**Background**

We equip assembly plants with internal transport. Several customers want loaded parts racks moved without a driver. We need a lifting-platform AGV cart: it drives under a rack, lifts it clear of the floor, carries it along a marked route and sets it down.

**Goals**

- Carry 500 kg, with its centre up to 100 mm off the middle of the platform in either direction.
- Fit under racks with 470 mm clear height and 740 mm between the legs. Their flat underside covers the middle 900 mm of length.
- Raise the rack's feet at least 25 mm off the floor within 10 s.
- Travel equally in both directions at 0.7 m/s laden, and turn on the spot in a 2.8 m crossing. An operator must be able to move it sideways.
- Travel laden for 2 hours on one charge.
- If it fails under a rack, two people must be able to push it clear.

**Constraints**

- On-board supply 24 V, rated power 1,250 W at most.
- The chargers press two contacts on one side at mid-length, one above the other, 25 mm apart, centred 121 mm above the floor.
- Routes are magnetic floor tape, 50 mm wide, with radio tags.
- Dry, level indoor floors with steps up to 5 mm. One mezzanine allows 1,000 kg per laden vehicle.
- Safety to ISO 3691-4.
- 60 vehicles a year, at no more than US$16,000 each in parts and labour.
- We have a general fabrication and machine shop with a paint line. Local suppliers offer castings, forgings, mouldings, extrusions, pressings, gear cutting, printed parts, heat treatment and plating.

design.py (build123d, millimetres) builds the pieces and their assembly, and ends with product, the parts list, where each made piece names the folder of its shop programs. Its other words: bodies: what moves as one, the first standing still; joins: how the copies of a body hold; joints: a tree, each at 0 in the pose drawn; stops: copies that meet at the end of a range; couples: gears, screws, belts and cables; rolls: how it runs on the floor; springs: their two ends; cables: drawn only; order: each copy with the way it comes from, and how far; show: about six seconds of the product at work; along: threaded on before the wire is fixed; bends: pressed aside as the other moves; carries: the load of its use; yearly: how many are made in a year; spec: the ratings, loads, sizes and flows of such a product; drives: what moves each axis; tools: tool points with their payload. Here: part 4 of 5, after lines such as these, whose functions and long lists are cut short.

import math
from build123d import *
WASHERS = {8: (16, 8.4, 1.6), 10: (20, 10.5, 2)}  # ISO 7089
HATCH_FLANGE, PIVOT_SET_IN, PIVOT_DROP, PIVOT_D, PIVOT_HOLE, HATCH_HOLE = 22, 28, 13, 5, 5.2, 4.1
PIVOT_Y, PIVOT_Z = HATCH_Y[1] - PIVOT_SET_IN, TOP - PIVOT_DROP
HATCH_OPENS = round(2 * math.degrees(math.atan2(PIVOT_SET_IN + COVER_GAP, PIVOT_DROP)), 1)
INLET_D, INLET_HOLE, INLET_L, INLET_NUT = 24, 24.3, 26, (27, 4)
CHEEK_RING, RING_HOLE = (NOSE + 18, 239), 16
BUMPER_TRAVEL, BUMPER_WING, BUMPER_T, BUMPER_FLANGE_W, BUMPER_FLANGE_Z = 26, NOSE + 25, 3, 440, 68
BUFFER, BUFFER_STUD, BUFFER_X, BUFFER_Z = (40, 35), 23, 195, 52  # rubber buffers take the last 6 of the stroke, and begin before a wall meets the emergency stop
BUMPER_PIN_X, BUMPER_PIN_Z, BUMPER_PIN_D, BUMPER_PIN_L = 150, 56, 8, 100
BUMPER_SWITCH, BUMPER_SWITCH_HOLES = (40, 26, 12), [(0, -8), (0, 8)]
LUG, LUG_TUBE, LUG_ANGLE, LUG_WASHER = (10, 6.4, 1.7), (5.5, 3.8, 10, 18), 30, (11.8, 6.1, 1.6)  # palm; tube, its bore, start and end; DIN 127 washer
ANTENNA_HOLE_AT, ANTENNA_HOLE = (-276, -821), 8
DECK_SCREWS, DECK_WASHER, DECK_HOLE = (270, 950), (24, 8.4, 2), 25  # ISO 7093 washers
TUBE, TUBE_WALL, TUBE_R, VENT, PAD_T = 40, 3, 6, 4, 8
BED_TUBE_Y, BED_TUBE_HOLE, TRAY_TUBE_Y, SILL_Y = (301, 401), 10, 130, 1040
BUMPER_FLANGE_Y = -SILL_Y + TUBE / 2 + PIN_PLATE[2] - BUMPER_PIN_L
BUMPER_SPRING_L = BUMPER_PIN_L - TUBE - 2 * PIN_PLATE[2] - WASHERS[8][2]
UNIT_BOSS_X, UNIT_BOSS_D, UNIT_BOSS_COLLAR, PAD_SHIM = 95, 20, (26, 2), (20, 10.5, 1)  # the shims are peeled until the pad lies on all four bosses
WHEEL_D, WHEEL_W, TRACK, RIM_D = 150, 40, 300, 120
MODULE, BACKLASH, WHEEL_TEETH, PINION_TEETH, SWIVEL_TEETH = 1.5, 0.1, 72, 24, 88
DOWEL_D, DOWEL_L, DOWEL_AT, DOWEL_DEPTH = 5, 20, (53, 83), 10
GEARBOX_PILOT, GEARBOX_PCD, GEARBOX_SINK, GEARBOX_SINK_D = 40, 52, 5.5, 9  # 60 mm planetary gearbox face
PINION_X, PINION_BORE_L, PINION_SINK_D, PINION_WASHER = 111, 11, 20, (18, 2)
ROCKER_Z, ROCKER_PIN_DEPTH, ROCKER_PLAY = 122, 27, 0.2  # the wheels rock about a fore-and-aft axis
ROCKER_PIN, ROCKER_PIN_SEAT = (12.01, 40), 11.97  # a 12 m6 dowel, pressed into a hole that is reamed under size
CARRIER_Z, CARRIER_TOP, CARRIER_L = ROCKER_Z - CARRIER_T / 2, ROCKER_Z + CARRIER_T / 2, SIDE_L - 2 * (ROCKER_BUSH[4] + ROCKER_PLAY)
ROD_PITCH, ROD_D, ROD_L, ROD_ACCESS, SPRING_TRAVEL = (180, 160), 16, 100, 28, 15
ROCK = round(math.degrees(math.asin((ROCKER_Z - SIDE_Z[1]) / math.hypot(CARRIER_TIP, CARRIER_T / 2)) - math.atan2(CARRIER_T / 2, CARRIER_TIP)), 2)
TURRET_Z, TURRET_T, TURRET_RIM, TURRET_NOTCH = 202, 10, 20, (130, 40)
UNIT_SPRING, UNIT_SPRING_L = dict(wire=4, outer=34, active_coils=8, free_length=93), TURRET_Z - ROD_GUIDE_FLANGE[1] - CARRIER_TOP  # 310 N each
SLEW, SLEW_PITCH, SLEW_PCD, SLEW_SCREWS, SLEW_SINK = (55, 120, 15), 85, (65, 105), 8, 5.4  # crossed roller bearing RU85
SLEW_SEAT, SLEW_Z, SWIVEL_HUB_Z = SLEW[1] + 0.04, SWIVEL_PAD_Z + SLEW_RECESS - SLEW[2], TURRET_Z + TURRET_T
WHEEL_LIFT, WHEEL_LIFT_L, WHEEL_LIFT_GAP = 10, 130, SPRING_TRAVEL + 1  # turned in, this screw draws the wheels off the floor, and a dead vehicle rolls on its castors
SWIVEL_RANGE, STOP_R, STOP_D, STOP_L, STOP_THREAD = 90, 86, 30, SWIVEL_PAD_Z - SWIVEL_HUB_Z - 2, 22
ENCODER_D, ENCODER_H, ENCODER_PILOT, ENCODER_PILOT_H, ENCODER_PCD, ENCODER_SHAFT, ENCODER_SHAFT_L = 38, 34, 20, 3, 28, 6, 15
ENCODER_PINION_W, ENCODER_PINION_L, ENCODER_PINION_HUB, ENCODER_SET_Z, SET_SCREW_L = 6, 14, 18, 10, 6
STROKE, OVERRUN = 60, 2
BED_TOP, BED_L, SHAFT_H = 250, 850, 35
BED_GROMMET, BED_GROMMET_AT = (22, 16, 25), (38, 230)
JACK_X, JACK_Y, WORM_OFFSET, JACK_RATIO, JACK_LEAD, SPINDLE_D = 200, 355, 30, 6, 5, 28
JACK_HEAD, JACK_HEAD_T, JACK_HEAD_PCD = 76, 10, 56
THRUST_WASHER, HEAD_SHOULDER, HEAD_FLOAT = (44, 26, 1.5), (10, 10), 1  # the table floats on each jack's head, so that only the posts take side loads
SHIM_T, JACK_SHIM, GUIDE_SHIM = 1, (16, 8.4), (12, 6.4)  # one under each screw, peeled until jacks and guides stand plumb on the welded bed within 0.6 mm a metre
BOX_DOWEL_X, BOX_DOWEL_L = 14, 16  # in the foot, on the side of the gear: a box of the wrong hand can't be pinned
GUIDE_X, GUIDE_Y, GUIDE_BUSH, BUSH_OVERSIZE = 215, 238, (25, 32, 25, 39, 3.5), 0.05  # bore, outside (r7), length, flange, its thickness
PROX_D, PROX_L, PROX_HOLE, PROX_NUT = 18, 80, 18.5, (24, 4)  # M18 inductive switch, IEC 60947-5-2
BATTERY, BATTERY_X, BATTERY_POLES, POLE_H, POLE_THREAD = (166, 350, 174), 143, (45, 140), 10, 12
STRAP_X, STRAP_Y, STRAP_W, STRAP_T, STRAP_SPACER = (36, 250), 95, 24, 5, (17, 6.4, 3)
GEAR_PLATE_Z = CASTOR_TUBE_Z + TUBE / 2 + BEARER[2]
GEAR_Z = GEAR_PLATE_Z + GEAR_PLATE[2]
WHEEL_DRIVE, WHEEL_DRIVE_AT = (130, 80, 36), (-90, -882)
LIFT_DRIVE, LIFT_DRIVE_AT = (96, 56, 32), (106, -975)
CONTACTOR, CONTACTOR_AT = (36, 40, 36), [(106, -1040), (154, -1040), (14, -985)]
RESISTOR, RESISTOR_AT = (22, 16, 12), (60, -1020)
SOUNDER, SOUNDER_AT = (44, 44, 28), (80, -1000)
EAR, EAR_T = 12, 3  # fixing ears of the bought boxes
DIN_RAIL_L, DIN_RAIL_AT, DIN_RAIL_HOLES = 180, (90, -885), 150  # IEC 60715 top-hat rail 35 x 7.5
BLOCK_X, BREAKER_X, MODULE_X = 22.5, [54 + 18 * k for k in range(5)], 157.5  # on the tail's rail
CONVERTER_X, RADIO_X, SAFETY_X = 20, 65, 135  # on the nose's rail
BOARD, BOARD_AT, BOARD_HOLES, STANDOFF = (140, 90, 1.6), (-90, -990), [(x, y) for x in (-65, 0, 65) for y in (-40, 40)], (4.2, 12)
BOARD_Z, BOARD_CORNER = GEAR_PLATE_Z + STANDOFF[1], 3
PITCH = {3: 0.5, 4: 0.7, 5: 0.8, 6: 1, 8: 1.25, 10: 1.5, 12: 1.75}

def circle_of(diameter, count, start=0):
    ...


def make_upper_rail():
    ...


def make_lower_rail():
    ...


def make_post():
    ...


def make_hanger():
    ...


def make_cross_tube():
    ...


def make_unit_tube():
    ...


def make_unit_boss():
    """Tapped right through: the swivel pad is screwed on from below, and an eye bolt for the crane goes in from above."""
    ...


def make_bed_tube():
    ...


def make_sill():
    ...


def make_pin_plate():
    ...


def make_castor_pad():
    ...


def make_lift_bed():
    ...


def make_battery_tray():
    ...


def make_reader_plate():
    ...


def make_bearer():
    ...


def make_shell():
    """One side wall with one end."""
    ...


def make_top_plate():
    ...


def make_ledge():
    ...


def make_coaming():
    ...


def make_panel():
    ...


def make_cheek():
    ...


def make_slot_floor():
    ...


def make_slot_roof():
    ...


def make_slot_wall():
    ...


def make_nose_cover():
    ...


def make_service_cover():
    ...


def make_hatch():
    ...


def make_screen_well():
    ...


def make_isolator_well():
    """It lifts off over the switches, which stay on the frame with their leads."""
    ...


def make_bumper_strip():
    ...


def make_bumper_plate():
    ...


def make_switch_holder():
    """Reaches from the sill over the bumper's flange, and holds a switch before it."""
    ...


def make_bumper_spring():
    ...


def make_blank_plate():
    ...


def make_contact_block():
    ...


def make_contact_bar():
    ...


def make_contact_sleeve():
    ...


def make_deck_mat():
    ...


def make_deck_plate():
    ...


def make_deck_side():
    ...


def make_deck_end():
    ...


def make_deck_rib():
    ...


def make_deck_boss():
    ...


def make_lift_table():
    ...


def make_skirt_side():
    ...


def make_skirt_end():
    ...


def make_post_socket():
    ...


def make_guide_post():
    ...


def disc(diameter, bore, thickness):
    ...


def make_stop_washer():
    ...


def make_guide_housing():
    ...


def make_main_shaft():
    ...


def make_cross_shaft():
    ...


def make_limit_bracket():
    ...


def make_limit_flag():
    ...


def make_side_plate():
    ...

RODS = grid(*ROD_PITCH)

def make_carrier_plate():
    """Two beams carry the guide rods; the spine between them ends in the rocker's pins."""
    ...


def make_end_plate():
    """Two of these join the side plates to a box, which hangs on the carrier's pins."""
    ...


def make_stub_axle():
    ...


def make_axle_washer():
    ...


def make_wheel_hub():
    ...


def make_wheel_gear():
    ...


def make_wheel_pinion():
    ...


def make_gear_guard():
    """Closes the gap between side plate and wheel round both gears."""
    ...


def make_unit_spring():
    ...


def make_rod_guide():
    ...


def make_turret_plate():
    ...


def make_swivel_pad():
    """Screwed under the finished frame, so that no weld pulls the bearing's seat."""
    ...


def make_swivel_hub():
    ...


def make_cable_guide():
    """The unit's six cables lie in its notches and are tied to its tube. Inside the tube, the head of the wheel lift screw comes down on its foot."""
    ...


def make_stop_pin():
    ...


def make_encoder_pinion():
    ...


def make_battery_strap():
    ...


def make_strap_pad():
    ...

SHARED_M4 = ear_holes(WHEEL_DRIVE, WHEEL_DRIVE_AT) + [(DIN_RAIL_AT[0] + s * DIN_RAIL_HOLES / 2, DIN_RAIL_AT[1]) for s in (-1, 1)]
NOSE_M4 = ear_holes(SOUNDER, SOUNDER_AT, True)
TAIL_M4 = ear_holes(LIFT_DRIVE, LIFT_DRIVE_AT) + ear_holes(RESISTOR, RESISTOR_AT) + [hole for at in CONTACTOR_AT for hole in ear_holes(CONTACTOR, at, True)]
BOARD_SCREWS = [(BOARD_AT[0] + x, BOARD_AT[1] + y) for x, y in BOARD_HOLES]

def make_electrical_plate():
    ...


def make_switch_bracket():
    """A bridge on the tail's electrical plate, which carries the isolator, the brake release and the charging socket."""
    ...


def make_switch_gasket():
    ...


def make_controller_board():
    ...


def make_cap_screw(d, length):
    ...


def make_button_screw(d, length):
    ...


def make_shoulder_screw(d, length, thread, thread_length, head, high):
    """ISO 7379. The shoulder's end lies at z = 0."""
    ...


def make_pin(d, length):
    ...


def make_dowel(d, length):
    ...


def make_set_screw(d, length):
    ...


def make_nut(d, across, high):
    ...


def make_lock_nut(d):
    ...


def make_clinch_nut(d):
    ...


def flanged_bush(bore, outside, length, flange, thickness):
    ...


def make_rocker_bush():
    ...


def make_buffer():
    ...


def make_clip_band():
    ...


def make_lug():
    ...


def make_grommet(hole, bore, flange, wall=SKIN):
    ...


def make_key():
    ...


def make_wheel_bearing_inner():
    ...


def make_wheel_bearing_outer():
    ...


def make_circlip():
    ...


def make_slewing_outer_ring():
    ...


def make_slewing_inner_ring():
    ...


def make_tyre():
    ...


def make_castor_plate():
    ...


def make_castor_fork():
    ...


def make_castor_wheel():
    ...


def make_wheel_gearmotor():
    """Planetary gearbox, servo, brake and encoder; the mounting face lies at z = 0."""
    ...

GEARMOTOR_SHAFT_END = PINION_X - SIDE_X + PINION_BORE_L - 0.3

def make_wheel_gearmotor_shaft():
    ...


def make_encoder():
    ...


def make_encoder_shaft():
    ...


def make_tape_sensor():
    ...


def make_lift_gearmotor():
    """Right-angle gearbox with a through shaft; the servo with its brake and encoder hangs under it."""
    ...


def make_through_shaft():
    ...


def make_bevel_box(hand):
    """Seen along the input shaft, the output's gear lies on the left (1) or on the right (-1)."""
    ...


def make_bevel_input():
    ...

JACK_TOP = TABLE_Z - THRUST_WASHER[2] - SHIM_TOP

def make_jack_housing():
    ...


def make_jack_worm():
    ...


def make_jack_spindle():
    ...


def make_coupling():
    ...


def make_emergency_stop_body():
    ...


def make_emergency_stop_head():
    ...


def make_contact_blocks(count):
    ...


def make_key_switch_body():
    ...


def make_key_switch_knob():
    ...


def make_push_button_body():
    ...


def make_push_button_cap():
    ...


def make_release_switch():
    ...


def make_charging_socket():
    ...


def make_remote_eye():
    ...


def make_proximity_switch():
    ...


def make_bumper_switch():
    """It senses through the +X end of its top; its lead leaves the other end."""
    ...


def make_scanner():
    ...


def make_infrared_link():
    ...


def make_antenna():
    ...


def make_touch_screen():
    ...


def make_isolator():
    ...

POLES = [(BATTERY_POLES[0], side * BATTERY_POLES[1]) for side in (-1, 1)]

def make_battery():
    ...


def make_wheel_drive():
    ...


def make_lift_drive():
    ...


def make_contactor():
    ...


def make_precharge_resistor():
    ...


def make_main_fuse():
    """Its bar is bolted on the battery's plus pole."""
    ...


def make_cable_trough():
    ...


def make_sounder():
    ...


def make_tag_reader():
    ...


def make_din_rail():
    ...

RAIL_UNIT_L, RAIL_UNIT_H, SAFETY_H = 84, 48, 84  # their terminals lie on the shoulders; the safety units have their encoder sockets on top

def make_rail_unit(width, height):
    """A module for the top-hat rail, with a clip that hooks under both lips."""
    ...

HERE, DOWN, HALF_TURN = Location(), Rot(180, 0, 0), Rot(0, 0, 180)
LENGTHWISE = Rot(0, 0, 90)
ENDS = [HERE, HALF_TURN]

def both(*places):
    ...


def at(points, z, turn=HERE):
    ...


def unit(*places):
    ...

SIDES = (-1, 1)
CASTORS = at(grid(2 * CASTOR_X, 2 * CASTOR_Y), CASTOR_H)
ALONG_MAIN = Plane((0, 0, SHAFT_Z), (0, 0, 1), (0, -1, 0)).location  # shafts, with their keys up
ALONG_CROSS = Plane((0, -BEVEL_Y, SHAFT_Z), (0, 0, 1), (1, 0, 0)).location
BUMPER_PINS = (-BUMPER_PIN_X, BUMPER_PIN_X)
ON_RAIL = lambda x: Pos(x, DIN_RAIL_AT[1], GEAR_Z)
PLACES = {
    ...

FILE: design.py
    "Standoff": both(*at(BOARD_SCREWS, GEAR_PLATE_Z)),
    "Controller board": both(Pos(*BOARD_AT, BOARD_Z)),
    "Board screw": both(*at(BOARD_SCREWS, BOARD_Z + BOARD[2])),
    "Wheel drive": both(Pos(*WHEEL_DRIVE_AT, GEAR_Z)),
    "DIN rail": both(Pos(*DIN_RAIL_AT, GEAR_Z)),
    "DIN rail screw": both(*at(SHARED_M4[2:], GEAR_Z + 1)),
    "Safety controller": [ON_RAIL(SAFETY_X)],
    "Radio modem": [ON_RAIL(RADIO_X)],
    "Converter": [ON_RAIL(CONVERTER_X)],
    "Sounder": [Pos(*SOUNDER_AT, GEAR_Z) * LENGTHWISE],
    "Terminal block": [HALF_TURN * ON_RAIL(BLOCK_X)],
    "Breaker": [HALF_TURN * ON_RAIL(x) for x in BREAKER_X],
    "Safety module": [HALF_TURN * ON_RAIL(MODULE_X)],
    "Lift drive": [HALF_TURN * Pos(*LIFT_DRIVE_AT, GEAR_Z)],
    "Contactor": [HALF_TURN * place for place in at(CONTACTOR_AT, GEAR_Z, LENGTHWISE)],
    "Precharge resistor": [HALF_TURN * Pos(*RESISTOR_AT, GEAR_Z)],
    "Nose unit screw": at(SHARED_M4[:2] + NOSE_M4, GEAR_Z + EAR_T),
    "Tail unit screw": [HALF_TURN * place for place in at(SHARED_M4[:2] + TAIL_M4, GEAR_Z + EAR_T)],
}

SCREWS = {  # standard, thread, length, finish; all but those of the covers and of the electric terminals go in with threadlocker
    "Service cover screw": ("ISO7380", 4, 8, "white paint"), "Nose cover screw": ("ISO7380", 4, 6, "white paint"), "Well screw": ("ISO4762", 3, 8, "zinc steel"),
    "Contact bar screw": ("ISO4762", 5, 14, "zinc steel"), "Contact block screw": ("ISO7380", 5, 12, "stainless steel"), "Blank plate screw": ("ISO7380", 5, 8, "stainless steel"),
    "Scanner screw": ("ISO4762", 4, 8, "zinc steel"), "Castor screw": ("ISO4762", 8, 12, "zinc steel"), "Slewing ring screw": ("ISO4762", 5, 20, "blackened steel"),
    "Turret screw": ("ISO4762", 5, 60, "blackened steel"), "Stop pin screw": ("ISO4762", 10, 25, "blackened steel"), "Encoder screw": ("ISO4762", 3, 6, "zinc steel"),
    "Pad screw": ("ISO4762", 10, 35, "blackened steel"), "End plate screw": ("ISO4762", 5, 20, "stainless steel"), "Tape sensor screw": ("ISO4762", 4, 35, "stainless steel"),
    "Stub axle screw": ("ISO4762", 5, 16, "blackened steel"), "Gearmotor screw": ("ISO4762", 5, 12, "blackened steel"), "Pinion screw": ("ISO7380", 5, 10, "blackened steel"),
    "Gear guard screw": ("ISO4762", 4, 8, "zinc steel"), "Wheel gear screw": ("ISO4762", 6, 30, "blackened steel"), "Axle screw": ("ISO4762", 8, 16, "blackened steel"),
    "Gearbox screw": ("ISO4762", 6, 16, "blackened steel"), "Jack foot screw": ("ISO4762", 8, 25, "blackened steel"),
    "Guide housing screw": ("ISO4762", 6, 16, "blackened steel"), "Guide post screw": ("ISO4762", 10, 25, "blackened steel"), "Limit bracket screw": ("ISO4762", 6, 10, "zinc steel"),
    "Skirt screw": ("ISO4762", 5, 8, "blackened steel"), "Bright deck screw": ("ISO4762", 8, 35, "zinc steel"), "Black deck screw": ("ISO4762", 8, 35, "blackened steel"),
    "Strap screw": ("ISO4762", 6, 16, "zinc steel"), "Fuse screw": ("ISO4762", 6, 12, "stainless steel"), "Tag reader screw": ("ISO4762", 5, 45, "stainless steel"),
    "Electrical plate screw": ("ISO4762", 6, 12, "zinc steel"), "Board screw": ("ISO4762", 3, 6, "zinc steel"), "DIN rail screw": ("ISO7380", 4, 6, "zinc steel"),
    "Nose unit screw": ("ISO4762", 4, 8, "zinc steel"), "Tail unit screw": ("ISO4762", 4, 8, "zinc steel"), "Switch bracket screw": ("ISO4762", 4, 8, "zinc steel"),
    "Stop screw": ("ISO4762", 10, 16, "blackened steel"), "Cable clip screw": ("ISO7380", 5, 8, "zinc steel"), "Lug screw": ("ISO4762", 6, 18, "stainless steel"),
    "Switch holder screw": ("ISO4762", 4, 8, "zinc steel"), "Bumper switch screw": ("ISO4762", 3, 8, "zinc steel"),
}


def copies(name, piece):
    return [place * piece for place in PLACES[name]]


def screws(name):
    standard, d, length, _ = SCREWS[name]
    return copies(name, (make_cap_screw if standard == "ISO4762" else make_button_screw)(d, length))


if __name__ == "__main__":
    assembly = Compound(children=[
        *copies("Upper rail", make_upper_rail()),  # Upper rail
        *copies("Lower rail", make_lower_rail()),  # Lower rail
        *copies("Post", make_post()),  # Post
        *copies("Hanger", make_hanger()),  # Hanger
        *copies("Cross tube", make_cross_tube()),  # Cross tube
        *copies("Unit tube", make_unit_tube()),  # Unit tube
        *copies("Unit boss", make_unit_boss()),  # Unit boss
        *copies("Bed tube", make_bed_tube()),  # Bed tube
        *copies("Sill", make_sill()),  # Sill
        *copies("Pin plate", make_pin_plate()),  # Pin plate
        *copies("Castor pad", make_castor_pad()),  # Castor pad
        *copies("Lift bed", make_lift_bed()),  # Lift bed
        *copies("Battery tray", make_battery_tray()),  # Battery tray
        *copies("Reader plate", make_reader_plate()),  # Reader plate
        *copies("Bearer", make_bearer()),  # Bearer
        *copies("Shell", make_shell()),  # Shell
        *copies("Top plate", make_top_plate()),  # Top plate
        *copies("Ledge", make_ledge()),  # Ledge
        *copies("Coaming", make_coaming()),  # Coaming
        *copies("Panel", make_panel()),  # Panel
        *copies("Cheek", make_cheek()),  # Cheek
        *copies("Slot floor", make_slot_floor()),  # Slot floor
        *copies("Slot roof", make_slot_roof()),  # Slot roof
        *copies("Slot wall", make_slot_wall()),  # Slot wall
        *copies("Service cover nut", make_clinch_nut(4)),  # Service cover nut
        *copies("Service cover", make_service_cover()),  # Service cover
        *screws("Service cover screw"),  # Service cover screw
        *copies("Nose cover", make_nose_cover()),  # Nose cover
        *screws("Nose cover screw"),  # Nose cover screw
        *copies("Hatch", make_hatch()),  # Hatch
        *copies("Hatch nut", make_lock_nut(4)),  # Hatch nut
        *copies("Hatch pivot", make_shoulder_screw(PIVOT_D, 6, 4, 8, 9, 4)),  # Hatch pivot
        *copies("Screen well", make_screen_well()),  # Screen well
        *copies("Isolator well", make_isolator_well()),  # Isolator well
        *copies("Well stud", make_pin(4, 10)),  # Well stud
        *copies("Well nut", make_lock_nut(4)),  # Well nut
        *copies("Touch screen", make_touch_screen()),  # Touch screen
        *copies("Switch bracket", make_switch_bracket()),  # Switch bracket
        *screws("Switch bracket screw"),  # Switch bracket screw
        *copies("Switch gasket", make_switch_gasket()),  # Switch gasket
        *copies("Isolator", make_isolator()),  # Isolator
        *copies("Release switch", make_release_switch()),  # Release switch
        *copies("Release switch nut", make_nut(19, 22, 3)),  # Release switch nut
        *copies("Charging socket", make_charging_socket()),  # Charging socket
        *copies("Charging socket nut", make_nut(INLET_D, *INLET_NUT)),  # Charging socket nut
        *copies("Well clinch nut", make_clinch_nut(3)),  # Well clinch nut
        *screws("Well screw"),  # Well screw
        *copies("Bumper strip", make_bumper_strip()),  # Bumper strip
        *copies("Bumper plate", make_bumper_plate()),  # Bumper plate
        *copies("Bumper nut", make_lock_nut(6)),  # Bumper nut
        *copies("Buffer", make_buffer()),  # Buffer
        *copies("Buffer nut", make_lock_nut(8)),  # Buffer nut
        *copies("Bumper pin", make_shoulder_screw(BUMPER_PIN_D, BUMPER_PIN_L, 6, 11, 13, 5.5)),  # Bumper pin
        *copies("Bumper spring", make_bumper_spring()),  # Bumper spring
        *copies("Spring seat", disc(*WASHERS[8])),  # Spring seat
        *copies("Switch holder", make_switch_holder()),  # Switch holder
        *screws("Switch holder screw"),  # Switch holder screw
        *copies("Bumper switch", make_bumper_switch()),  # Bumper switch
        *screws("Bumper switch screw"),  # Bumper switch screw
        *copies("Blank plate", make_blank_plate()),  # Blank plate
        *copies("Contact block", make_contact_block()),  # Contact block
        *copies("Contact bar", make_contact_bar()),  # Contact bar
        *screws("Contact bar screw"),  # Contact bar screw
        *copies("Contact sleeve", make_contact_sleeve()),  # Contact sleeve
        *copies("Charging lug", make_lug()),  # Charging lug
        *copies("Lug washer", disc(*LUG_WASHER)),  # Lug washer
        *screws("Lug screw"),  # Lug screw
        *screws("Blank plate screw"),  # Blank plate screw
        *screws("Contact block screw"),  # Contact block screw
        *copies("Emergency stop body", make_emergency_stop_body()),  # Emergency stop body
        *copies("Emergency stop head", make_emergency_stop_head()),  # Emergency stop head
        *copies("Emergency stop nut", make_nut(22, 26, 5)),  # Emergency stop nut
        *copies("Emergency stop contacts", make_contact_blocks(3)),  # Emergency stop contacts
        *copies("Key switch body", make_key_switch_body()),  # Key switch body
        *copies("Key switch knob", make_key_switch_knob()),  # Key switch knob
        *copies("Key switch nut", make_nut(22, 26, 5)),  # Key switch nut
        *copies("Key switch contacts", make_contact_blocks(2)),  # Key switch contacts
        *copies("Stop button body", make_push_button_body()),  # Stop button body
        *copies("Stop button cap", make_push_button_cap()),  # Stop button cap
        *copies("Stop button nut", make_nut(19, 22, 3)),  # Stop button nut
        *copies("Push button body", make_push_button_body()),  # Push button body
        *copies("Push button cap", make_push_button_cap()),  # Push button cap
        *copies("Push button nut", make_nut(19, 22, 3)),  # Push button nut
        *copies("Remote eye", make_remote_eye()),  # Remote eye
        *copies("Remote eye nut", make_nut(12, 14, 3)),  # Remote eye nut
        *copies("Cheek ring", make_grommet(RING_HOLE, 10, 21)),  # Cheek ring
        *copies("Scanner", make_scanner()),  # Scanner
        *screws("Scanner screw"),  # Scanner screw
        *copies("Infrared link", make_infrared_link()),  # Infrared link
        *copies("Link stud", make_pin(4, 10)),  # Link stud
        *copies("Link nut", make_lock_nut(4)),  # Link nut
        *copies("Antenna", make_antenna()),  # Antenna
        *copies("Antenna grommet", make_grommet(ANTENNA_HOLE, 5, 11)),  # Antenna grommet
        *copies("Castor plate", make_castor_plate()),  # Castor plate
        *copies("Castor fork", make_castor_fork()),  # Castor fork
        *copies("Castor wheel", make_castor_wheel()),  # Castor wheel
        *screws("Castor screw"),  # Castor screw
        *copies("Swivel pad", make_swivel_pad()),  # Swivel pad
        *copies("Pad shim", disc(*PAD_SHIM)),  # Pad shim
        *screws("Pad screw"),  # Pad screw
        *screws("Stop screw"),  # Stop screw
        *copies("Cable clip", make_clip_band()),  # Cable clip
        *screws("Cable clip screw"),  # Cable clip screw
        *copies("Slewing outer ring", make_slewing_outer_ring()),  # Slewing outer ring
        *copies("Slewing inner ring", make_slewing_inner_ring()),  # Slewing inner ring
        *screws("Slewing ring screw"),  # Slewing ring screw
        *copies("Swivel hub", make_swivel_hub()),  # Swivel hub
        *copies("Cable guide", make_cable_guide()),  # Cable guide
        *copies("Cable guide set screw", make_set_screw(4, 2 * SET_SCREW_L)),  # Cable guide set screw
        *copies("Wheel lift washer", disc(*WASHERS[10])),  # Wheel lift washer
        *copies("Wheel lift screw", make_cap_screw(10, WHEEL_LIFT_L)),  # Wheel lift screw
        *copies("Turret plate", make_turret_plate()),  # Turret plate
        *screws("Turret screw"),  # Turret screw
        *copies("Stop pin", make_stop_pin()),  # Stop pin
        *screws("Stop pin screw"),  # Stop pin screw
        *copies("Swivel encoder", make_encoder()),  # Swivel encoder
        *copies("Swivel encoder shaft", make_encoder_shaft()),  # Swivel encoder shaft
        *screws("Encoder screw"),  # Encoder screw
        *copies("Encoder pinion", make_encoder_pinion()),  # Encoder pinion
        *copies("Encoder pinion set screw", make_set_screw(3, SET_SCREW_L)),  # Encoder pinion set screw
        *copies("Rod guide", make_rod_guide()),  # Rod guide
        *copies("Guide rod", make_shoulder_screw(ROD_D, ROD_L, 12, 18, 24, 11)),  # Guide rod
        *copies("Unit spring", make_unit_spring()),  # Unit spring
        *copies("Carrier plate", make_carrier_plate()),  # Carrier plate
        *copies("Rocker pin", make_dowel(*ROCKER_PIN)),  # Rocker pin
        *copies("Rocker bush", make_rocker_bush()),  # Rocker bush
        *copies("Dowel", make_dowel(DOWEL_D, DOWEL_L)),  # Dowel
        *copies("End plate", make_end_plate()),  # End plate
        *screws("End plate screw"),  # End plate screw
        *copies("Tape sensor", make_tape_sensor()),  # Tape sensor
        *screws("Tape sensor screw"),  # Tape sensor screw
        *copies("Side plate", make_side_plate()),  # Side plate
        *copies("Stub axle", make_stub_axle()),  # Stub axle
        *screws("Stub axle screw"),  # Stub axle screw
        *copies("Wheel gearmotor", make_wheel_gearmotor()),  # Wheel gearmotor
        *copies("Wheel gearmotor shaft", make_wheel_gearmotor_shaft()),  # Wheel gearmotor shaft
        *screws("Gearmotor screw"),  # Gearmotor screw
        *copies("Wheel pinion", make_wheel_pinion()),  # Wheel pinion
        *copies("Pinion washer", disc(PINION_WASHER[0], 5.3, PINION_WASHER[1])),  # Pinion washer
        *screws("Pinion screw"),  # Pinion screw
        *copies("Gear guard", make_gear_guard()),  # Gear guard
        *screws("Gear guard screw"),  # Gear guard screw
        *copies("Wheel hub", make_wheel_hub()),  # Wheel hub
        *copies("Tyre", make_tyre()),  # Tyre
        *copies("Wheel gear", make_wheel_gear()),  # Wheel gear
        *screws("Wheel gear screw"),  # Wheel gear screw
        *copies("Wheel bearing inner ring", make_wheel_bearing_inner()),  # Wheel bearing inner ring
        *copies("Wheel bearing outer ring", make_wheel_bearing_outer()),  # Wheel bearing outer ring
        *copies("Circlip", make_circlip()),  # Circlip
        *copies("Axle washer", make_axle_washer()),  # Axle washer
        *screws("Axle screw"),  # Axle screw
        *copies("Lift gearmotor", make_lift_gearmotor()),  # Lift gearmotor
        *copies("Lift gearmotor shaft", make_through_shaft()),  # Lift gearmotor shaft
        *copies("Main shaft", make_main_shaft()),  # Main shaft
        *copies("Main coupling", make_coupling()),  # Main coupling
        *copies("Main key", make_key()),  # Main key
        *copies("Bevel box", make_bevel_box(1)),  # Bevel box
        *copies("Bevel input", make_bevel_input()),  # Bevel input
        *copies("Bevel output", make_through_shaft()),  # Bevel output
        *copies("Reverse bevel box", make_bevel_box(-1)),  # Reverse bevel box
        *copies("Reverse bevel input", make_bevel_input()),  # Reverse bevel input
        *copies("Reverse bevel output", make_through_shaft()),  # Reverse bevel output
        *copies("Box dowel", make_dowel(DOWEL_D, BOX_DOWEL_L)),  # Box dowel
        *screws("Gearbox screw"),  # Gearbox screw
        *copies("Cross shaft", make_cross_shaft()),  # Cross shaft
        *copies("Cross coupling", make_coupling()),  # Cross coupling
        *copies("Cross key", make_key()),  # Cross key
        *copies("Jack housing", make_jack_housing()),  # Jack housing
        *copies("Jack worm", make_jack_worm()),  # Jack worm
        *copies("Jack spindle", make_jack_spindle()),  # Jack spindle
        *copies("Jack shim", disc(*JACK_SHIM, SHIM_T)),  # Jack shim
        *screws("Jack foot screw"),  # Jack foot screw
        *copies("Thrust washer", disc(*THRUST_WASHER)),  # Thrust washer
        *copies("Jack head screw", make_shoulder_screw(*HEAD_SHOULDER, 8, 13, 16, 7)),  # Jack head screw
        *copies("Guide shim", disc(*GUIDE_SHIM, SHIM_T)),  # Guide shim
        *copies("Guide housing", make_guide_housing()),  # Guide housing
        *copies("Guide bush", flanged_bush(*GUIDE_BUSH)),  # Guide bush
        *screws("Guide housing screw"),  # Guide housing screw
        *copies("Guide post", make_guide_post()),  # Guide post
        *copies("Post socket", make_post_socket()),  # Post socket
        *copies("Stop washer", make_stop_washer()),  # Stop washer
        *screws("Guide post screw"),  # Guide post screw
        *copies("Limit bracket", make_limit_bracket()),  # Limit bracket
        *screws("Limit bracket screw"),  # Limit bracket screw
        *copies("Limit switch", make_proximity_switch()),  # Limit switch
        *copies("Limit switch nut", make_nut(PROX_D, *PROX_NUT)),  # Limit switch nut
        *copies("Limit flag", make_limit_flag()),  # Limit flag
        *copies("Bed grommet", make_grommet(*BED_GROMMET, PAD_T)),  # Bed grommet
        *copies("Lift table", make_lift_table()),  # Lift table
        *copies("Skirt side", make_skirt_side()),  # Skirt side
        *copies("Skirt end", make_skirt_end()),  # Skirt end
        *screws("Skirt screw"),  # Skirt screw
        *copies("Deck plate", make_deck_plate()),  # Deck plate
        *copies("Deck mat", make_deck_mat()),  # Deck mat
        *copies("Deck side", make_deck_side()),  # Deck side
        *copies("Deck end", make_deck_end()),  # Deck end
        *copies("Deck rib", make_deck_rib()),  # Deck rib
        *copies("Deck boss", make_deck_boss()),  # Deck boss
        *copies("Bright deck washer", disc(*DECK_WASHER)),  # Bright deck washer
        *copies("Black deck washer", disc(*DECK_WASHER)),  # Black deck washer
        *screws("Bright deck screw"),  # Bright deck screw
        *screws("Black deck screw"),  # Black deck screw
        *copies("Battery", make_battery()),  # Battery
        *copies("Battery strap", make_battery_strap()),  # Battery strap
        *copies("Strap pad", make_strap_pad()),  # Strap pad
        *copies("Strap spacer", disc(*STRAP_SPACER)),  # Strap spacer
        *screws("Strap screw"),  # Strap screw
        *copies("Main fuse", make_main_fuse()),  # Main fuse
        *screws("Fuse screw"),  # Fuse screw
        *copies("Cable trough", make_cable_trough()),  # Cable trough
        *copies("Tag reader", make_tag_reader()),  # Tag reader
        *screws("Tag reader screw"),  # Tag reader screw
        *copies("Electrical plate", make_electrical_plate()),  # Electrical plate
        *screws("Electrical plate screw"),  # Electrical plate screw
        *copies("Standoff", disc(STANDOFF[0], 3, STANDOFF[1])),  # Standoff
        *copies("Controller board", make_controller_board()),  # Controller board
        *screws("Board screw"),  # Board screw
        *copies("Wheel drive", make_wheel_drive()),  # Wheel drive
        *copies("DIN rail", make_din_rail()),  # DIN rail
        *screws("DIN rail screw"),  # DIN rail screw
        *copies("Safety controller", make_rail_unit(90, SAFETY_H)),  # Safety controller
        *copies("Radio modem", make_rail_unit(40, 70)),  # Radio modem
        *copies("Sounder", make_sounder()),  # Sounder
        *copies("Terminal block", make_rail_unit(45, 54)),  # Terminal block
        *copies("Breaker", make_rail_unit(17.5, 72)),  # Breaker
        *copies("Safety module", make_rail_unit(45, SAFETY_H)),  # Safety module
        *copies("Converter", make_rail_unit(40, 84)),  # Converter
        *copies("Lift drive", make_lift_drive()),  # Lift drive
        *copies("Contactor", make_contactor()),  # Contactor
        *copies("Precharge resistor", make_precharge_resistor()),  # Precharge resistor
        *screws("Nose unit screw"),  # Nose unit screw
        *screws("Tail unit screw"),  # Tail unit screw
    ])


# ---------------------------------------------------------------- pieces
def every(*names):
    return [f"{name}-{k + 1}" for name in names for k in range(len(PLACES[name]))]


def share(index, count, *names):
    """The copies that belong to one of count like groups: an end, a wheel, a castor."""
    return [copy for name in names for copy in every(name)[index * len(PLACES[name]) // count:(index + 1) * len(PLACES[name]) // count]]


def made(material, finish, *names):
    return {name: {"folder": name.lower().replace(" ", "_"), "material": material, "finish": finish} for name in names}


def bought(label, material, finish, grams, **more):
    return {"bought": label, "material": material, "finish": finish, "grams": grams, **more}


def tapped(d, points, start, end):
    return [{"male": False, "d": d, "pitch": PITCH[d], "from": [x, y, start], "to": [x, y, end]} for x, y in points]


def thread(male, d, pitch, start, end):
    return [{"male": male, "d": d, "pitch": pitch, "from": [0, 0, start], "to": [0, 0, end]}]


STEEL, SHEET, WHITE, ZINC = "mild steel S235", "steel DC01", "#f1f2f0 paint", "zinc steel"
E_STOP, KEY_SWITCH = "low emergency stop button 22 mm, flat 40 mm head, twist release, 3 NC, 24 V 3 A", "power selector switch 22 mm, short key, 2 positions, 24 V 3 A"
BUTTON, STOP_BUTTON, EYE = "metal push button 19 mm, momentary, 24 V 5 A", "metal push button 19 mm, momentary, red lens, 24 V 5 A", "infrared remote control receiver M12, 24 V"
HOME_SWITCH = "inductive safety switch 40 x 26 x 12, flush, PL d, two tested outputs, 24 V: surely on with steel within 3.2 mm, surely off beyond 6 mm"
CASTOR = "heavy swivel castor, top plate 110 x 100, 128 high, 100 x 40 polyurethane, 500 kg"
SLEWING = "bolted crossed roller bearing 55 x 120 x 15, static 29.5 kN"
WHEEL_MOTOR = "brushless servo motor 24 V 200 W 3000 rpm with brake, 2500-line encoder and 10:1 planetary gearbox"
LIFT_MOTOR = "brushless servo motor 24 V 400 W 3000 rpm with brake, encoder and 4:1 right-angle gearbox"
BEVEL, REVERSE_BEVEL = (f"bevel gearbox 1:1, T type, 14 mm shafts, {hand}-hand: gear and dowel hole {hand} of the input" for hand in ("left", "right"))
JACK = "screw jack 10 kN, 6:1 worm gearbox with lead screw Tr28x5, self-locking, 75 travel"
RELEASE_SWITCH = "metal push button 19 mm, momentary, 2 changeover contacts, 24 V 5 A"
CHARGING_SOCKET = "round panel socket M24, keyed and finger-safe, 2 poles of 35 A and 2 pilots"
ABSOLUTE = "two-channel multi-turn absolute encoder 38 mm, PL d, shaft 6 x 15, CAN and CANopen Safety on a plug each, 24 V"
COUPLING = "jaw coupling 32 x 44 with clamp hubs, 14 mm keyed bores, 13 between the shafts, 12 N m"

PIECES = {
    **made(STEEL, WHITE, "Upper rail", "Lower rail", "Post", "Hanger", "Cross tube", "Unit tube", "Unit boss", "Bed tube", "Sill", "Pin plate", "Castor pad", "Lift bed", "Reader plate", "Bearer",
           "Ledge", "Deck plate", "Deck side", "Deck end", "Deck rib", "Deck boss"),
    **made(SHEET, WHITE, "Battery tray", "Shell", "Top plate", "Coaming", "Panel", "Cheek", "Slot floor", "Slot roof", "Slot wall", "Service cover", "Nose cover", "Hatch"),
    **made(SHEET, "black paint", "Screen well", "Isolator well", "Switch bracket"),
    **made(SHEET, "#d8182c paint", "Bumper strip", "Bumper plate"),
    **made(SHEET, "#3c3e42 paint", "Skirt side", "Skirt end"),
    **made(STEEL, "#3c3e42 paint", "Lift table", "Limit flag", "Blank plate"),
    **made(STEEL, ZINC, "Carrier plate", "Turret plate", "Side plate", "Guide housing", "Post socket", "Stop washer", "Axle washer", "Limit bracket", "Battery strap"),
    **made("steel C45", "blackened steel", "Wheel hub", "Wheel gear", "Wheel pinion", "Stub axle", "Stop pin", "Main shaft", "Cross shaft"),
    **made("hardened shaft steel", "ground steel", "Guide post"),
    **made("aluminium 6061-T6", "aluminium", "Swivel pad", "Swivel hub", "End plate", "Electrical plate"),
    **made("phosphor bronze", "bronze", "Rod guide"),
    **made("PA12", "dark grey plastic", "Gear guard", "Cable guide"),
    **made("acetal (POM)", "white plastic", "Encoder pinion", "Contact block"),
    **made("copper", "#4a2a20 copper", "Contact bar"),
    **made("copper", "tin", "Contact sleeve"),
    **made("rubber NBR", "black rubber", "Deck mat"),
    **made("foam", "black foam", "Strap pad", "Switch gasket"),
    **made("spring steel", "spring steel", "Unit spring", "Bumper spring"),
    **made("FR4", "green", "Controller board"),
    **made(STEEL, ZINC, "Switch holder"),
    **{name: {"bought": f"{standard} M{d}x{length}", "finish": finish} for name, (standard, d, length, finish) in SCREWS.items()},
    "Service cover nut": {"bought": "CLINCH M4"}, "Well clinch nut": {"bought": "CLINCH M3"}, "Bumper nut": {"bought": "ISO7040 M6"}, "Buffer nut": {"bought": "ISO7040 M8"},
    "Well stud": {"bought": "STUD M4x10", "finish": WHITE}, "Link stud": {"bought": "STUD M4x10", "finish": WHITE},
    **{name: {"bought": "ISO10511 M4"} for name in ("Well nut", "Link nut", "Hatch nut")},
    "Wheel lift washer": {"bought": "ISO7089 M10"}, "Spring seat": {"bought": "ISO7089 M8"}, "Standoff": {"bought": "STANDOFF M3x12"},
    "Encoder pinion set screw": {"bought": "ISO4026 M3x6"}, "Cable guide set screw": {"bought": "ISO4026 M4x12"}, "Dowel": {"bought": "ISO2338 5x20"}, "Box dowel": {"bought": "ISO2338 5x16"},
    "Wheel bearing inner ring": {"bought": "BEARING 6205"}, "Wheel bearing outer ring": {"bought": "BEARING 6205"},
    "Pinion washer": bought("thick washer 5.3 x 18 x 2", "steel", ZINC, 4),
    "Strap spacer": bought("thick washer DIN 7349 6.4 x 17 x 3", "steel", ZINC, 4.6),
    **{name: bought("large washer ISO 7093 8.4 x 24 x 2", "steel", finish, 6.2) for name, finish in (("Bright deck washer", ZINC), ("Black deck washer", "blackened steel"))},
    "Circlip": bought("bore circlip DIN 472 52 x 2, groove 55 x 2.15", "spring steel", "blackened spring steel", 9, flexible=True),
    "Hatch pivot": bought("shoulder screw 5 x 6, M4, 12.9", "alloy steel 12.9", "blackened steel", 3, threads=thread(True, 4, 0.7, 0, -8)),
    "Bumper pin": bought("shoulder screw 8 x 100, M6, ISO 7379, 12.9", "alloy steel 12.9", "blackened steel", 47, threads=thread(True, 6, 1, 0, -11)),
    "Buffer": bought("rubber buffer 40 x 35 with a plain face, M8 stud, 170 N/mm", "rubber", "black rubber", 75, threads=thread(True, 8, 1.25, 0, -BUFFER_STUD)),
    "Wheel lift screw": bought("socket cap screw M10 x 130, 8.8, threaded to the head, with a locking patch", "steel", ZINC, 82, threads=thread(True, 10, 1.5, 0, -WHEEL_LIFT_L)),
    "Rocker pin": bought("hardened dowel pin 12 m6 x 40, steel, ISO 8734", "hardened steel, 60 HRC", "ground steel", 35.5),
    "Rocker bush": bought("flanged composite bush 12 x 14 x 12, flange 20", "mild steel strip with sintered bronze and PTFE lining", "tin-plated steel", 4.9),
    "Pad shim": bought("laminated shim washer 10.5 x 20 x 1, peels by 0.05", "stainless steel 304", "stainless steel", 1.8),
    "Jack shim": bought("laminated shim washer 8.4 x 16 x 1, peels by 0.05", "stainless steel 304", "stainless steel", 1.15),
    "Guide shim": bought("laminated shim washer 6.4 x 12 x 1, peels by 0.05", "stainless steel 304", "stainless steel", 0.64),
    "Thrust washer": bought("composite thrust washer 26 x 44 x 1.5", "mild steel strip with sintered bronze and PTFE lining", "tin-plated steel", 11),
    "Jack head screw": bought("shoulder screw 10 x 10, M8, ISO 7379, 12.9", "alloy steel 12.9", "blackened steel", 21, threads=thread(True, 8, 1.25, 0, -13)),
    "Cable clip": bought("nylon P-clip 20 mm, 12 wide, M5, black", "pa6", "black plastic", 1.92),
    "Charging lug": bought("bare ring terminal 6 mm2, M6", "copper, tinned", "tin", 2.1),
    "Lug washer": bought("spring lock washer M6, DIN 127 B, 6.1 x 11.8 x 1.6", "zinc steel", ZINC, 0.9),
    "Guide rod": bought("shoulder screw 16 x 100, M12, ISO 7379, 12.9", "alloy steel 12.9", "ground steel", 208, threads=thread(True, 12, 1.75, 0, -18)),
    "Guide bush": bought("flanged sintered bush 25 x 32 x 25, flange 39 x 3.5", "sintered bronze SINT-A50, oil-soaked", "bronze", 61),
    **{name: bought("parallel key DIN6885 A 5 x 5 x 16, steel C45", "steel C45", "bright steel", 3) for name in ("Main key", "Cross key")},
    **{name: bought(COUPLING, "aluminium", "aluminium", 75) for name in ("Main coupling", "Cross coupling")},
    "Cheek ring": bought("rubber grommet for a 16 mm hole, 16 x 10, 2 mm panel", "rubber", "black rubber", 1.6),
    "Antenna grommet": bought("rubber grommet for an 8 mm hole, 8 x 5, 2 mm panel", "rubber", "black rubber", 0.5),
    "Bed grommet": bought("rubber grommet for a 22 mm hole, 22 x 16, 8 mm panel", "rubber", "black rubber", 4),
    "Cable trough": bought("self-adhesive cable trough 30 x 30, 805 long", "pvc", "grey plastic", 130),
    "Tyre": bought("polyurethane tyre 150 x 40 on a steel band with 120 bore, 400 kg", "polyurethane", "#b5502a rubber", 620),
    "Castor plate": bought(CASTOR, "zinc steel", ZINC, 500), "Castor fork": bought(CASTOR, "zinc steel", ZINC, 550), "Castor wheel": bought(CASTOR, "polyurethane", "#b5502a rubber", 1000),
    "Slewing outer ring": bought(SLEWING, "bearing steel", "ground steel", 631),
    "Slewing inner ring": bought(SLEWING, "bearing steel", "ground steel", 369, threads=tapped(5, circle_of(SLEW_PCD[0], SLEW_SCREWS), 0, SLEW[2])),
    "Wheel gearmotor": bought(WHEEL_MOTOR, "aluminium", "black paint", 2200, threads=tapped(5, circle_of(GEARBOX_PCD, 4, 45), 0, -10)),
    "Wheel gearmotor shaft": bought(WHEEL_MOTOR, "steel", "ground steel", 70, threads=tapped(5, [(0, 0)], GEARMOTOR_SHAFT_END, GEARMOTOR_SHAFT_END - 12)),
    "Swivel encoder": bought(ABSOLUTE, "aluminium", "black paint", 110, threads=tapped(3, circle_of(ENCODER_PCD, 3), 0, 6)),
    "Swivel encoder shaft": bought(ABSOLUTE, "stainless steel", "ground steel", 5.5),
    "Lift gearmotor": bought(LIFT_MOTOR, "aluminium", "black paint", 3300), "Lift gearmotor shaft": bought(LIFT_MOTOR, "steel", "ground steel", 220),
    "Bevel box": bought(BEVEL, "aluminium", "#1f4fa8 paint", 1100), "Bevel input": bought(BEVEL, "steel", "ground steel", 100), "Bevel output": bought(BEVEL, "steel", "ground steel", 220),
    "Reverse bevel box": bought(REVERSE_BEVEL, "aluminium", "#1f4fa8 paint", 1100), "Reverse bevel input": bought(REVERSE_BEVEL, "steel", "ground steel", 100),
    "Reverse bevel output": bought(REVERSE_BEVEL, "steel", "ground steel", 220),

    "Jack housing": bought(JACK, "cast iron", "#1f4fa8 paint", 2700), "Jack worm": bought(JACK, "steel", "ground steel", 330),
    "Jack spindle": bought(JACK, "steel", "bright steel", 1350, threads=tapped(8, circle_of(JACK_HEAD_PCD, 4, 45), JACK_TOP, JACK_TOP - JACK_HEAD_T)),
    "Emergency stop body": bought(E_STOP, "pa6", "light grey plastic", 14, threads=thread(True, 22, 1.5, 0, -14)), "Emergency stop head": bought(E_STOP, "pa6", "#e0283c plastic", 14),
    "Emergency stop nut": bought(E_STOP, "pa6", "grey plastic", 4, threads=thread(False, 22, 1.5, 0, 5)), "Emergency stop contacts": bought(E_STOP, "pa6", "grey plastic", 38),
    "Key switch body": bought(KEY_SWITCH, "zinc alloy", "chrome", 24, threads=thread(True, 22, 1.5, 0, -14)), "Key switch knob": bought(KEY_SWITCH, "pa6", "black plastic", 12),
    "Key switch nut": bought(KEY_SWITCH, "pa6", "grey plastic", 4, threads=thread(False, 22, 1.5, 0, 5)), "Key switch contacts": bought(KEY_SWITCH, "pa6", "grey plastic", 20),
    **{f"{name} button body": bought(label, "stainless steel 304", "stainless steel", 22, threads=thread(True, 19, 1, 0, -18)) for name, label in (("Push", BUTTON), ("Stop", STOP_BUTTON))},
    **{f"{name} button nut": bought(label, "nickel brass", "nickel", 3.5, threads=thread(False, 19, 1, 0, 3)) for name, label in (("Push", BUTTON), ("Stop", STOP_BUTTON))},
    "Push button cap": bought(BUTTON, "stainless steel 304", "stainless steel", 4), "Stop button cap": bought(STOP_BUTTON, "pc", "#e08a8a plastic", 1.2),
    "Remote eye": bought(EYE, "pc", "black plastic", 6, threads=thread(True, 12, 1, 0, -18)), "Remote eye nut": bought(EYE, "nickel brass", "nickel", 1.4, threads=thread(False, 12, 1, 0, 3)),
    "Bumper switch": bought(HOME_SWITCH, "pbt", "yellow plastic", 25, threads=tapped(3, BUMPER_SWITCH_HOLES, 0, BUMPER_SWITCH[2] - 4)),
    "Limit switch": bought("inductive proximity switch M18 x 80, 8 mm range, 24 V, NC", "nickel brass", "nickel", 70, threads=thread(True, PROX_D, 1, 0, -PROX_L)),
    "Limit switch nut": bought("hex lock nut M18x1, 24 across flats, 4 high", "nickel brass", "nickel", 8, threads=thread(False, PROX_D, 1, 0, PROX_NUT[1])),
    "Scanner": bought("laser obstacle scanner 24 V 3 W, 15 fields on four select lines, two safety outputs", "pc", "black plastic", 230),
    "Infrared link": bought("infrared data link 24 V 1 W", "pc", "#1c2a38 plastic", 45),
    "Tape sensor": bought("magnetic tape sensor, 16 points, CAN, 24 V 1 W", "aluminium", "black paint", 190),
    "Tag reader": bought("RFID tag reader, CAN, 24 V 2 W", "pbt", "#e0b020 plastic", 300),
    "Antenna": bought("433 MHz whip antenna with magnet foot and coaxial lead", "steel", "black plastic", 45),
    "Touch screen": bought("touch screen 4.3 inch, 24 V 3 W", "abs", "dark grey plastic", 250),
    "Isolator": bought("battery isolator switch 48 V that trips at 100 A and is reset by its handle", "pa6", "red plastic", 180),
    "Release switch": bought(RELEASE_SWITCH, "stainless steel 304", "stainless steel", 26, threads=thread(True, 19, 1, 0, -18)),
    "Release switch nut": bought(RELEASE_SWITCH, "nickel brass", "nickel", 3.5, threads=thread(False, 19, 1, 0, 3)),
    "Charging socket": bought(CHARGING_SOCKET, "pa6", "black plastic", 28, threads=thread(True, INLET_D, 1, 0, -14)),
    "Charging socket nut": bought(CHARGING_SOCKET, "nickel brass", "nickel", 6, threads=thread(False, INLET_D, 1, 0, INLET_NUT[1])),
    "Battery": bought("sealed lead-acid battery 12 V 65 Ah with two handles", "abs", "dark grey plastic", 20500, threads=tapped(6, POLES, BATTERY[2] + POLE_H, BATTERY[2] + POLE_H - POLE_THREAD)),
    "Wheel drive": bought("dual brushless servo drive 24 V, 2 x 12 A, 2 x 35 A peak, safe torque off, two brake outputs on their own supply, both encoders looped through to sockets, CAN", "aluminium", "black anodised aluminium", 620),
    "Lift drive": bought("brushless servo drive 24 V 22 A, 60 A peak, safe torque off, brake output on its own supply, CAN", "aluminium", "black anodised aluminium", 330),
    "Contactor": bought("DC contactor 100 A with mirror contact, coil 24 V 3 W", "pbt", "dark grey plastic", 190),
    "Precharge resistor": bought("aluminium-clad resistor 10 ohm 15 W", "aluminium", "aluminium", 12),
    "Main fuse": bought("battery terminal fuse 150 A 58 V in its holder", "pbt", "black plastic", 70),
    "Sounder": bought("melody sounder 24 V 2 W", "abs", "black plastic", 60),
    "DIN rail": bought("top-hat rail 35 x 7.5, 180 long", "zinc steel", ZINC, 60),
    "Safety controller": bought("safety controller, 12 inputs, 8 outputs of 2 A, two encoder inputs, CANopen Safety port, safety link, CAN, 24 V 6 W with rail clip", "pa6", "yellow plastic", 420),
    "Safety module": bought("remote module of the safety controller, 12 inputs, 12 outputs of 2 A, two encoder inputs, CANopen Safety port, safety link, 24 V 4 W with rail clip", "pa6", "yellow plastic", 240),
    "Radio modem": bought("433 MHz radio modem, CAN, 24 V 2 W with rail clip", "abs", "#1f4fa8 plastic", 150),
    "Terminal block": bought("distribution and signal terminal block 125 A with rail clip", "pa6", "grey plastic", 200),
    "Breaker": bought("DC circuit breaker with rail clip: 32 A for each drive and for charging, 10 A for the controls", "pa6", "white plastic", 120),
    "Converter": bought("DC converter 18 to 36 V in, 24 V 120 W out, remote on/off, with rail clip", "aluminium", "aluminium", 380),
}

# ---------------------------------------------------------------- bodies, joints and joins
END_NAMES, WHEEL_NAMES = ("front", "rear"), ("front right", "front left", "rear left", "rear right")
BEVELS = [[f"{name} {part}-1" for part in ("box", "input", "output")] for name in ("Bevel", "Reverse bevel")]
ON_RAILS = [every("Converter", "Radio modem", "Safety controller"), every("Terminal block", "Breaker", "Safety module")]
X, Y, Z = Vector(1, 0, 0), Vector(0, 1, 0), Vector(0, 0, 1)
UNIT_CENTRES = unit(HERE)


def spot(place, *point):
    return list((place * Pos(*point)).position)


def hinge(name, on, place, axis, **more):
    return {"name": name, "type": "hinge", "on": on, "moves": name, "at": list(place.position), "axis": list(axis), **more}


bodies = {"frame": ["Upper rail-1"],
          "deck": every("Lift table", "Post socket", "Limit flag", "Guide post", "Stop washer", "Guide post screw", "Jack spindle", "Thrust washer", "Jack head screw", "Skirt side", "Skirt end", "Skirt screw",
                        "Deck plate", "Deck mat", "Deck side", "Deck end", "Deck rib", "Deck boss", "Bright deck washer", "Black deck washer", "Bright deck screw", "Black deck screw"),
          "main shaft": every("Lift gearmotor shaft", "Main shaft", "Main coupling", "Main key", "Bevel input", "Reverse bevel input")}
joints = [{"name": "lift", "type": "slide", "on": "frame", "moves": "deck", "at": [GUIDE_X, GUIDE_Y, BED_TOP], "axis": [0, 0, 1], "range": [-OVERRUN, STROKE + OVERRUN]},
          hinge("main shaft", "frame", ALONG_MAIN, Y)]
stops = [{"joint": "lift", "at": -OVERRUN, "between": ["Post socket-1", "Guide bush-1"]}, {"joint": "lift", "at": STROKE + OVERRUN, "between": ["Stop washer-1", "Lift bed-1"]}]
couples, springs, rolling = [], [], []
drives = [{"joint": "lift", "by": ["Lift gearmotor-1", "Lift gearmotor shaft-1"], "rated": 6500, "peak": 16000, "speed": 10.4, "brake": True}]  # 1.27 N m x 4 x 6 on a lead of 5, at 17% efficiency
for e, (end, place) in enumerate(zip(END_NAMES, ENDS)):
    n, sign, centre = e + 1, 1 - 2 * e, UNIT_CENTRES[e]
    bodies[f"{end} swivel"] = share(e, 2, "Turret plate", "Slewing inner ring", "Swivel hub", "Turret screw", "Stop pin", "Stop pin screw", "Rod guide", "Unit spring", "Cable guide",
                                    "Cable guide set screw", "Wheel lift washer")
    bodies[f"{end} carrier"] = share(e, 2, "Carrier plate", "Guide rod", "Rocker pin")
    bodies[f"{end} rocker"] = share(e, 2, "End plate", "Rocker bush", "Dowel", "End plate screw", "Tape sensor", "Tape sensor screw", "Side plate", "Stub axle", "Stub axle screw",
                                    "Wheel gearmotor", "Gearmotor screw", "Gear guard", "Gear guard screw", "Wheel bearing inner ring", "Axle washer", "Axle screw")
    bodies[f"{end} wheel lift"] = share(e, 2, "Wheel lift screw")
    bodies[f"{end} encoder"] = share(e, 2, "Encoder pinion", "Swivel encoder shaft", "Encoder pinion set screw")
    bodies[f"{end} cross shaft"] = BEVELS[e][2:] + share(e, 2, "Cross shaft", "Cross coupling", "Cross key", "Jack worm")
    bodies[f"{end} bumper"] = share(e, 2, "Bumper plate", "Bumper strip", "Bumper nut", "Bumper pin", "Buffer", "Buffer nut")
    bodies[f"{end} hatch"] = share(e, 2, "Hatch", "Hatch nut", "Hatch pivot")
    joints += [hinge(f"{end} swivel", "frame", centre * Pos(0, 0, SLEW_Z), Z, range=[-SWIVEL_RANGE, SWIVEL_RANGE]),
               {"name": f"{end} suspension", "type": "slide", "on": f"{end} swivel", "moves": f"{end} carrier", "at": spot(centre, *RODS[0], TURRET_Z), "axis": [0, 0, 1],
                "range": [-SPRING_TRAVEL, SPRING_TRAVEL]},
               hinge(f"{end} rocker", f"{end} carrier", centre * Pos(0, 0, ROCKER_Z), Y * sign, range=[-ROCK, ROCK]),
               {"name": f"{end} wheel lift", "type": "screw", "on": f"{end} carrier", "moves": f"{end} wheel lift", "at": spot(centre, 0, 0, ROCKER_Z), "axis": [0, 0, -1], "pitch": PITCH[10],
                "range": [0, 360 * (WHEEL_LIFT_GAP + WHEEL_LIFT) / PITCH[10]], "after": {f"{end} suspension": WHEEL_LIFT}},
               hinge(f"{end} encoder", "frame", PLACES["Encoder pinion"][e], Z),
               hinge(f"{end} cross shaft", "frame", place * ALONG_CROSS, X * sign),
               {"name": f"{end} bumper", "type": "slide", "on": "frame", "moves": f"{end} bumper", "at": spot(place, BUMPER_PIN_X, -SILL_Y, BUMPER_PIN_Z), "axis": [0, sign, 0], "range": [0, BUMPER_TRAVEL]},  # it also swings about 3 degrees when a corner is hit
               hinge(f"{end} hatch", "frame", place * Pos(0, PIVOT_Y, PIVOT_Z), X * -sign, range=[0, HATCH_OPENS], holds_by="hand")]
    stops += [*({"joint": f"{end} swivel", "at": s * SWIVEL_RANGE, "between": [f"Stop pin-{n}", screw]} for s, screw in zip(SIDES, share(e, 2, "Stop screw"))),
              *({"joint": f"{end} rocker", "at": s * ROCK, "between": [plate, f"Carrier plate-{n}"]} for s, plate in zip(SIDES, share(e, 2, "Side plate"))),
              {"joint": f"{end} suspension", "at": -SPRING_TRAVEL, "between": [f"Guide rod-{4 * n}", f"Rod guide-{4 * n}"]},
              {"joint": f"{end} suspension", "at": SPRING_TRAVEL, "between": [f"Carrier plate-{n}", f"Rod guide-{4 * n}"]},
              {"joint": f"{end} bumper", "at": 0, "between": [f"Bumper pin-{2 * n}", f"Pin plate-{4 * n}"]},
              {"joint": f"{end} bumper", "at": BUMPER_TRAVEL, "between": [f"Bumper plate-{n}", f"Sill-{n}"]},
              {"joint": f"{end} hatch", "at": 0, "between": [f"Hatch-{n}", ("Screen well-1", "Isolator well-1")[e]]},
              {"joint": f"{end} hatch", "at": HATCH_OPENS, "between": [f"Hatch-{n}", f"Nose cover-{n}"]}]
    couples += [{"follows": f"{end} encoder", "drive": f"{end} swivel", "ratio": -SWIVEL_TEETH / PINION_TEETH, "between": [f"Encoder pinion-{n}", f"Swivel hub-{n}"]},
                {"follows": f"{end} cross shaft", "drive": "lift", "ratio": 360 * JACK_RATIO / JACK_LEAD, "between": [f"Jack worm-{2 * n}", f"Jack spindle-{2 * n}"], "unit": True}]
    springs += [{"copy": copy, "from": [f"{end} carrier", spot(centre, x, y, CARRIER_TOP)], "to": [f"{end} swivel", spot(centre, x, y, CARRIER_TOP + UNIT_SPRING_L)]}
                for copy, (x, y) in zip(share(e, 2, "Unit spring"), RODS)]
    springs += [{"copy": copy, "from": [f"{end} bumper", spot(place, x, BUMPER_FLANGE_Y, BUMPER_PIN_Z)], "to": ["frame", spot(place, x, BUMPER_FLANGE_Y + BUMPER_SPRING_L, BUMPER_PIN_Z)]}
                for copy, x in zip(share(e, 2, "Bumper spring"), BUMPER_PINS)]
couples.append({"follows": "main shaft", "drive": "front cross shaft", "ratio": -1, "between": ["Bevel input-1", "Bevel output-1"], "unit": True})
for k, name in enumerate(WHEEL_NAMES):
    n, rocker = k + 1, f"{END_NAMES[k // 2]} rocker"
    bodies[f"{name} wheel"] = share(k, 4, "Wheel hub", "Tyre", "Wheel gear", "Wheel gear screw", "Wheel bearing outer ring", "Circlip")
    bodies[f"{name} pinion"] = share(k, 4, "Wheel pinion", "Wheel gearmotor shaft", "Pinion washer", "Pinion screw")
    bodies[f"castor {n} fork"], bodies[f"castor {n} wheel"] = [f"Castor fork-{n}"], [f"Castor wheel-{n}"]
    joints += [hinge(f"{name} wheel", rocker, PLACES["Tyre"][k] * Pos(0, 0, -WHEEL_W / 2), X), hinge(f"{name} pinion", rocker, PLACES["Wheel pinion"][k], X),
               hinge(f"castor {n} fork", "frame", CASTORS[k], Z), hinge(f"castor {n} wheel", f"castor {n} fork", PLACES["Castor wheel"][k], X)]
    couples.append({"follows": f"{name} pinion", "drive": f"{name} wheel", "ratio": -WHEEL_TEETH / PINION_TEETH, "between": [f"Wheel pinion-{n}", f"Wheel gear-{n}"]})
    drives.append({"joint": f"{name} wheel", "by": [f"Wheel gearmotor-{n}", f"Wheel gearmotor shaft-{n}"], "rated": 17, "peak": 50, "speed": 600, "brake": True})  # 0.64 N m x 30, at 90% efficiency
    rolling += [[f"{name} wheel", f"Tyre-{n}"], [f"castor {n} wheel", f"Castor wheel-{n}"]]


def join(kind, firsts, seconds):
    """Each of the firsts with the second that it belongs to."""
    return [[first, seconds[k * len(seconds) // len(firsts)], kind] for k, first in enumerate(firsts)]


def rail_beside(name, copy):
    piece, _, number = copy.rpartition("-")
    return f"{name}-{1 if PLACES[piece][int(number) - 1].position.X < 0 else 2}"


# Welds are MIG on tube and plate, and TIG on the skins, which are stitched to the frame from inside and ground flush. The bumper strips are stitched too.
joins = [[copy, rail_beside("Upper rail", copy), "weld"] for copy in every("Post", "Hanger")]
joins += [[f"Shell-{k + 1}", f"{rail}-{k + 1}", "weld"] for k in (0, 1) for rail in ("Upper rail", "Lower rail")]
for e in (0, 1):
    n, posts, tubes, bed_tubes = e + 1, share(e, 2, "Post"), share(e, 2, "Cross tube"), share(e, 2, "Bed tube")
    joins += [[post, rail_beside("Lower rail", post), "weld"] for post in posts[:6]] + join("weld", posts[6:] + share(e, 2, "Pin plate"), [f"Sill-{n}"])
    joins += join("weld", posts[:4], bed_tubes) + join("weld", share(e, 2, "Hanger", "Bearer"), tubes[1:]) + join("weld", [f"Castor pad-{n}", f"Castor pad-{n + 2}"], tubes[1:])
    joins += join("weld", every("Lower rail", "Battery tray", "Reader plate"), tubes[:1]) + join("weld", bed_tubes, ["Lift bed-1"]) + join("weld", share(e, 2, "Unit boss"), share(e, 2, "Unit tube"))
    joins += [[tube, rail, "weld"] for tube in share(e, 2, "Unit tube") for rail in every("Upper rail")]
    joins += [[trough, post, "glue"] for k, trough in enumerate(share(e, 2, "Cable trough")) for post in posts[k:6:2]]
    joins += join("weld", ["Top plate-1"] + share(e, 2, "Panel", "Cheek", "Slot floor", "Slot roof"), [f"Shell-{n}"])
    joins += join("weld", share(e, 2, "Cheek"), [f"Panel-{n}"]) + [[wall, f"{plate}-{n}", "weld"] for wall in share(e, 2, "Slot wall") for plate in ("Slot floor", "Slot roof")]
joins += [["Shell-1", "Shell-2", "weld"]] + join("weld", every("Upper rail"), ["Top plate-1"]) + join("weld", every("Ledge", "Coaming"), ["Top plate-1"]) + join("weld", every("Bumper strip"), every("Bumper plate"))
joins += join("weld", every("Deck side", "Deck end", "Deck rib", "Deck boss"), ["Deck plate-1"]) + [["Limit flag-1", "Lift table-1", "weld"]]
joins += [[cross, side, "weld"] for cross in every("Deck end", "Deck rib") for side in every("Deck side")]
joins += [["Deck mat-1", "Deck plate-1", "glue"], ["Antenna-1", "Top plate-1", "magnet"]] + join("glue", every("Strap pad"), every("Battery strap")) + join("glue", every("Tyre"), every("Wheel hub"))
joins += join("rests", every("Battery"), every("Battery tray"))  # free between the walls of the tray, so that it lifts out once its strap is off
joins += [["Switch gasket-1", "Switch bracket-1", "glue"]] + join("press", every("Well clinch nut"), every("Screen well", "Switch bracket"))
for inner, outer in (("Service cover nut", "Top plate"), ("Well stud", "Nose cover"), ("Link stud", "Shell"), ("Standoff", "Electrical plate"),
                     ("Dowel", "Side plate"), ("Rod guide", "Turret plate"), ("Wheel bearing outer ring", "Wheel hub"), ("Main key", "Main shaft"), ("Cross key", "Cross shaft"),
                     ("Rocker pin", "Carrier plate"), ("Rocker bush", "End plate"), ("Guide bush", "Guide housing"), ("Box dowel", "Lift bed")):
    joins += join("press", every(inner), every(outer))
joins += join("snap", every("Circlip"), every("Wheel hub"))
joins += join("snap", every("Cheek ring"), every("Cheek")) + [["Antenna grommet-1", "Top plate-1", "snap"], ["Bed grommet-1", "Lift bed-1", "snap"]]
joins += join("clamp", every("Main coupling"), every("Main shaft")) + join("clamp", every("Main coupling")[::2], ["Lift gearmotor shaft-1"]) + join("clamp", every("Main coupling")[1::2], [box[1] for box in BEVELS])
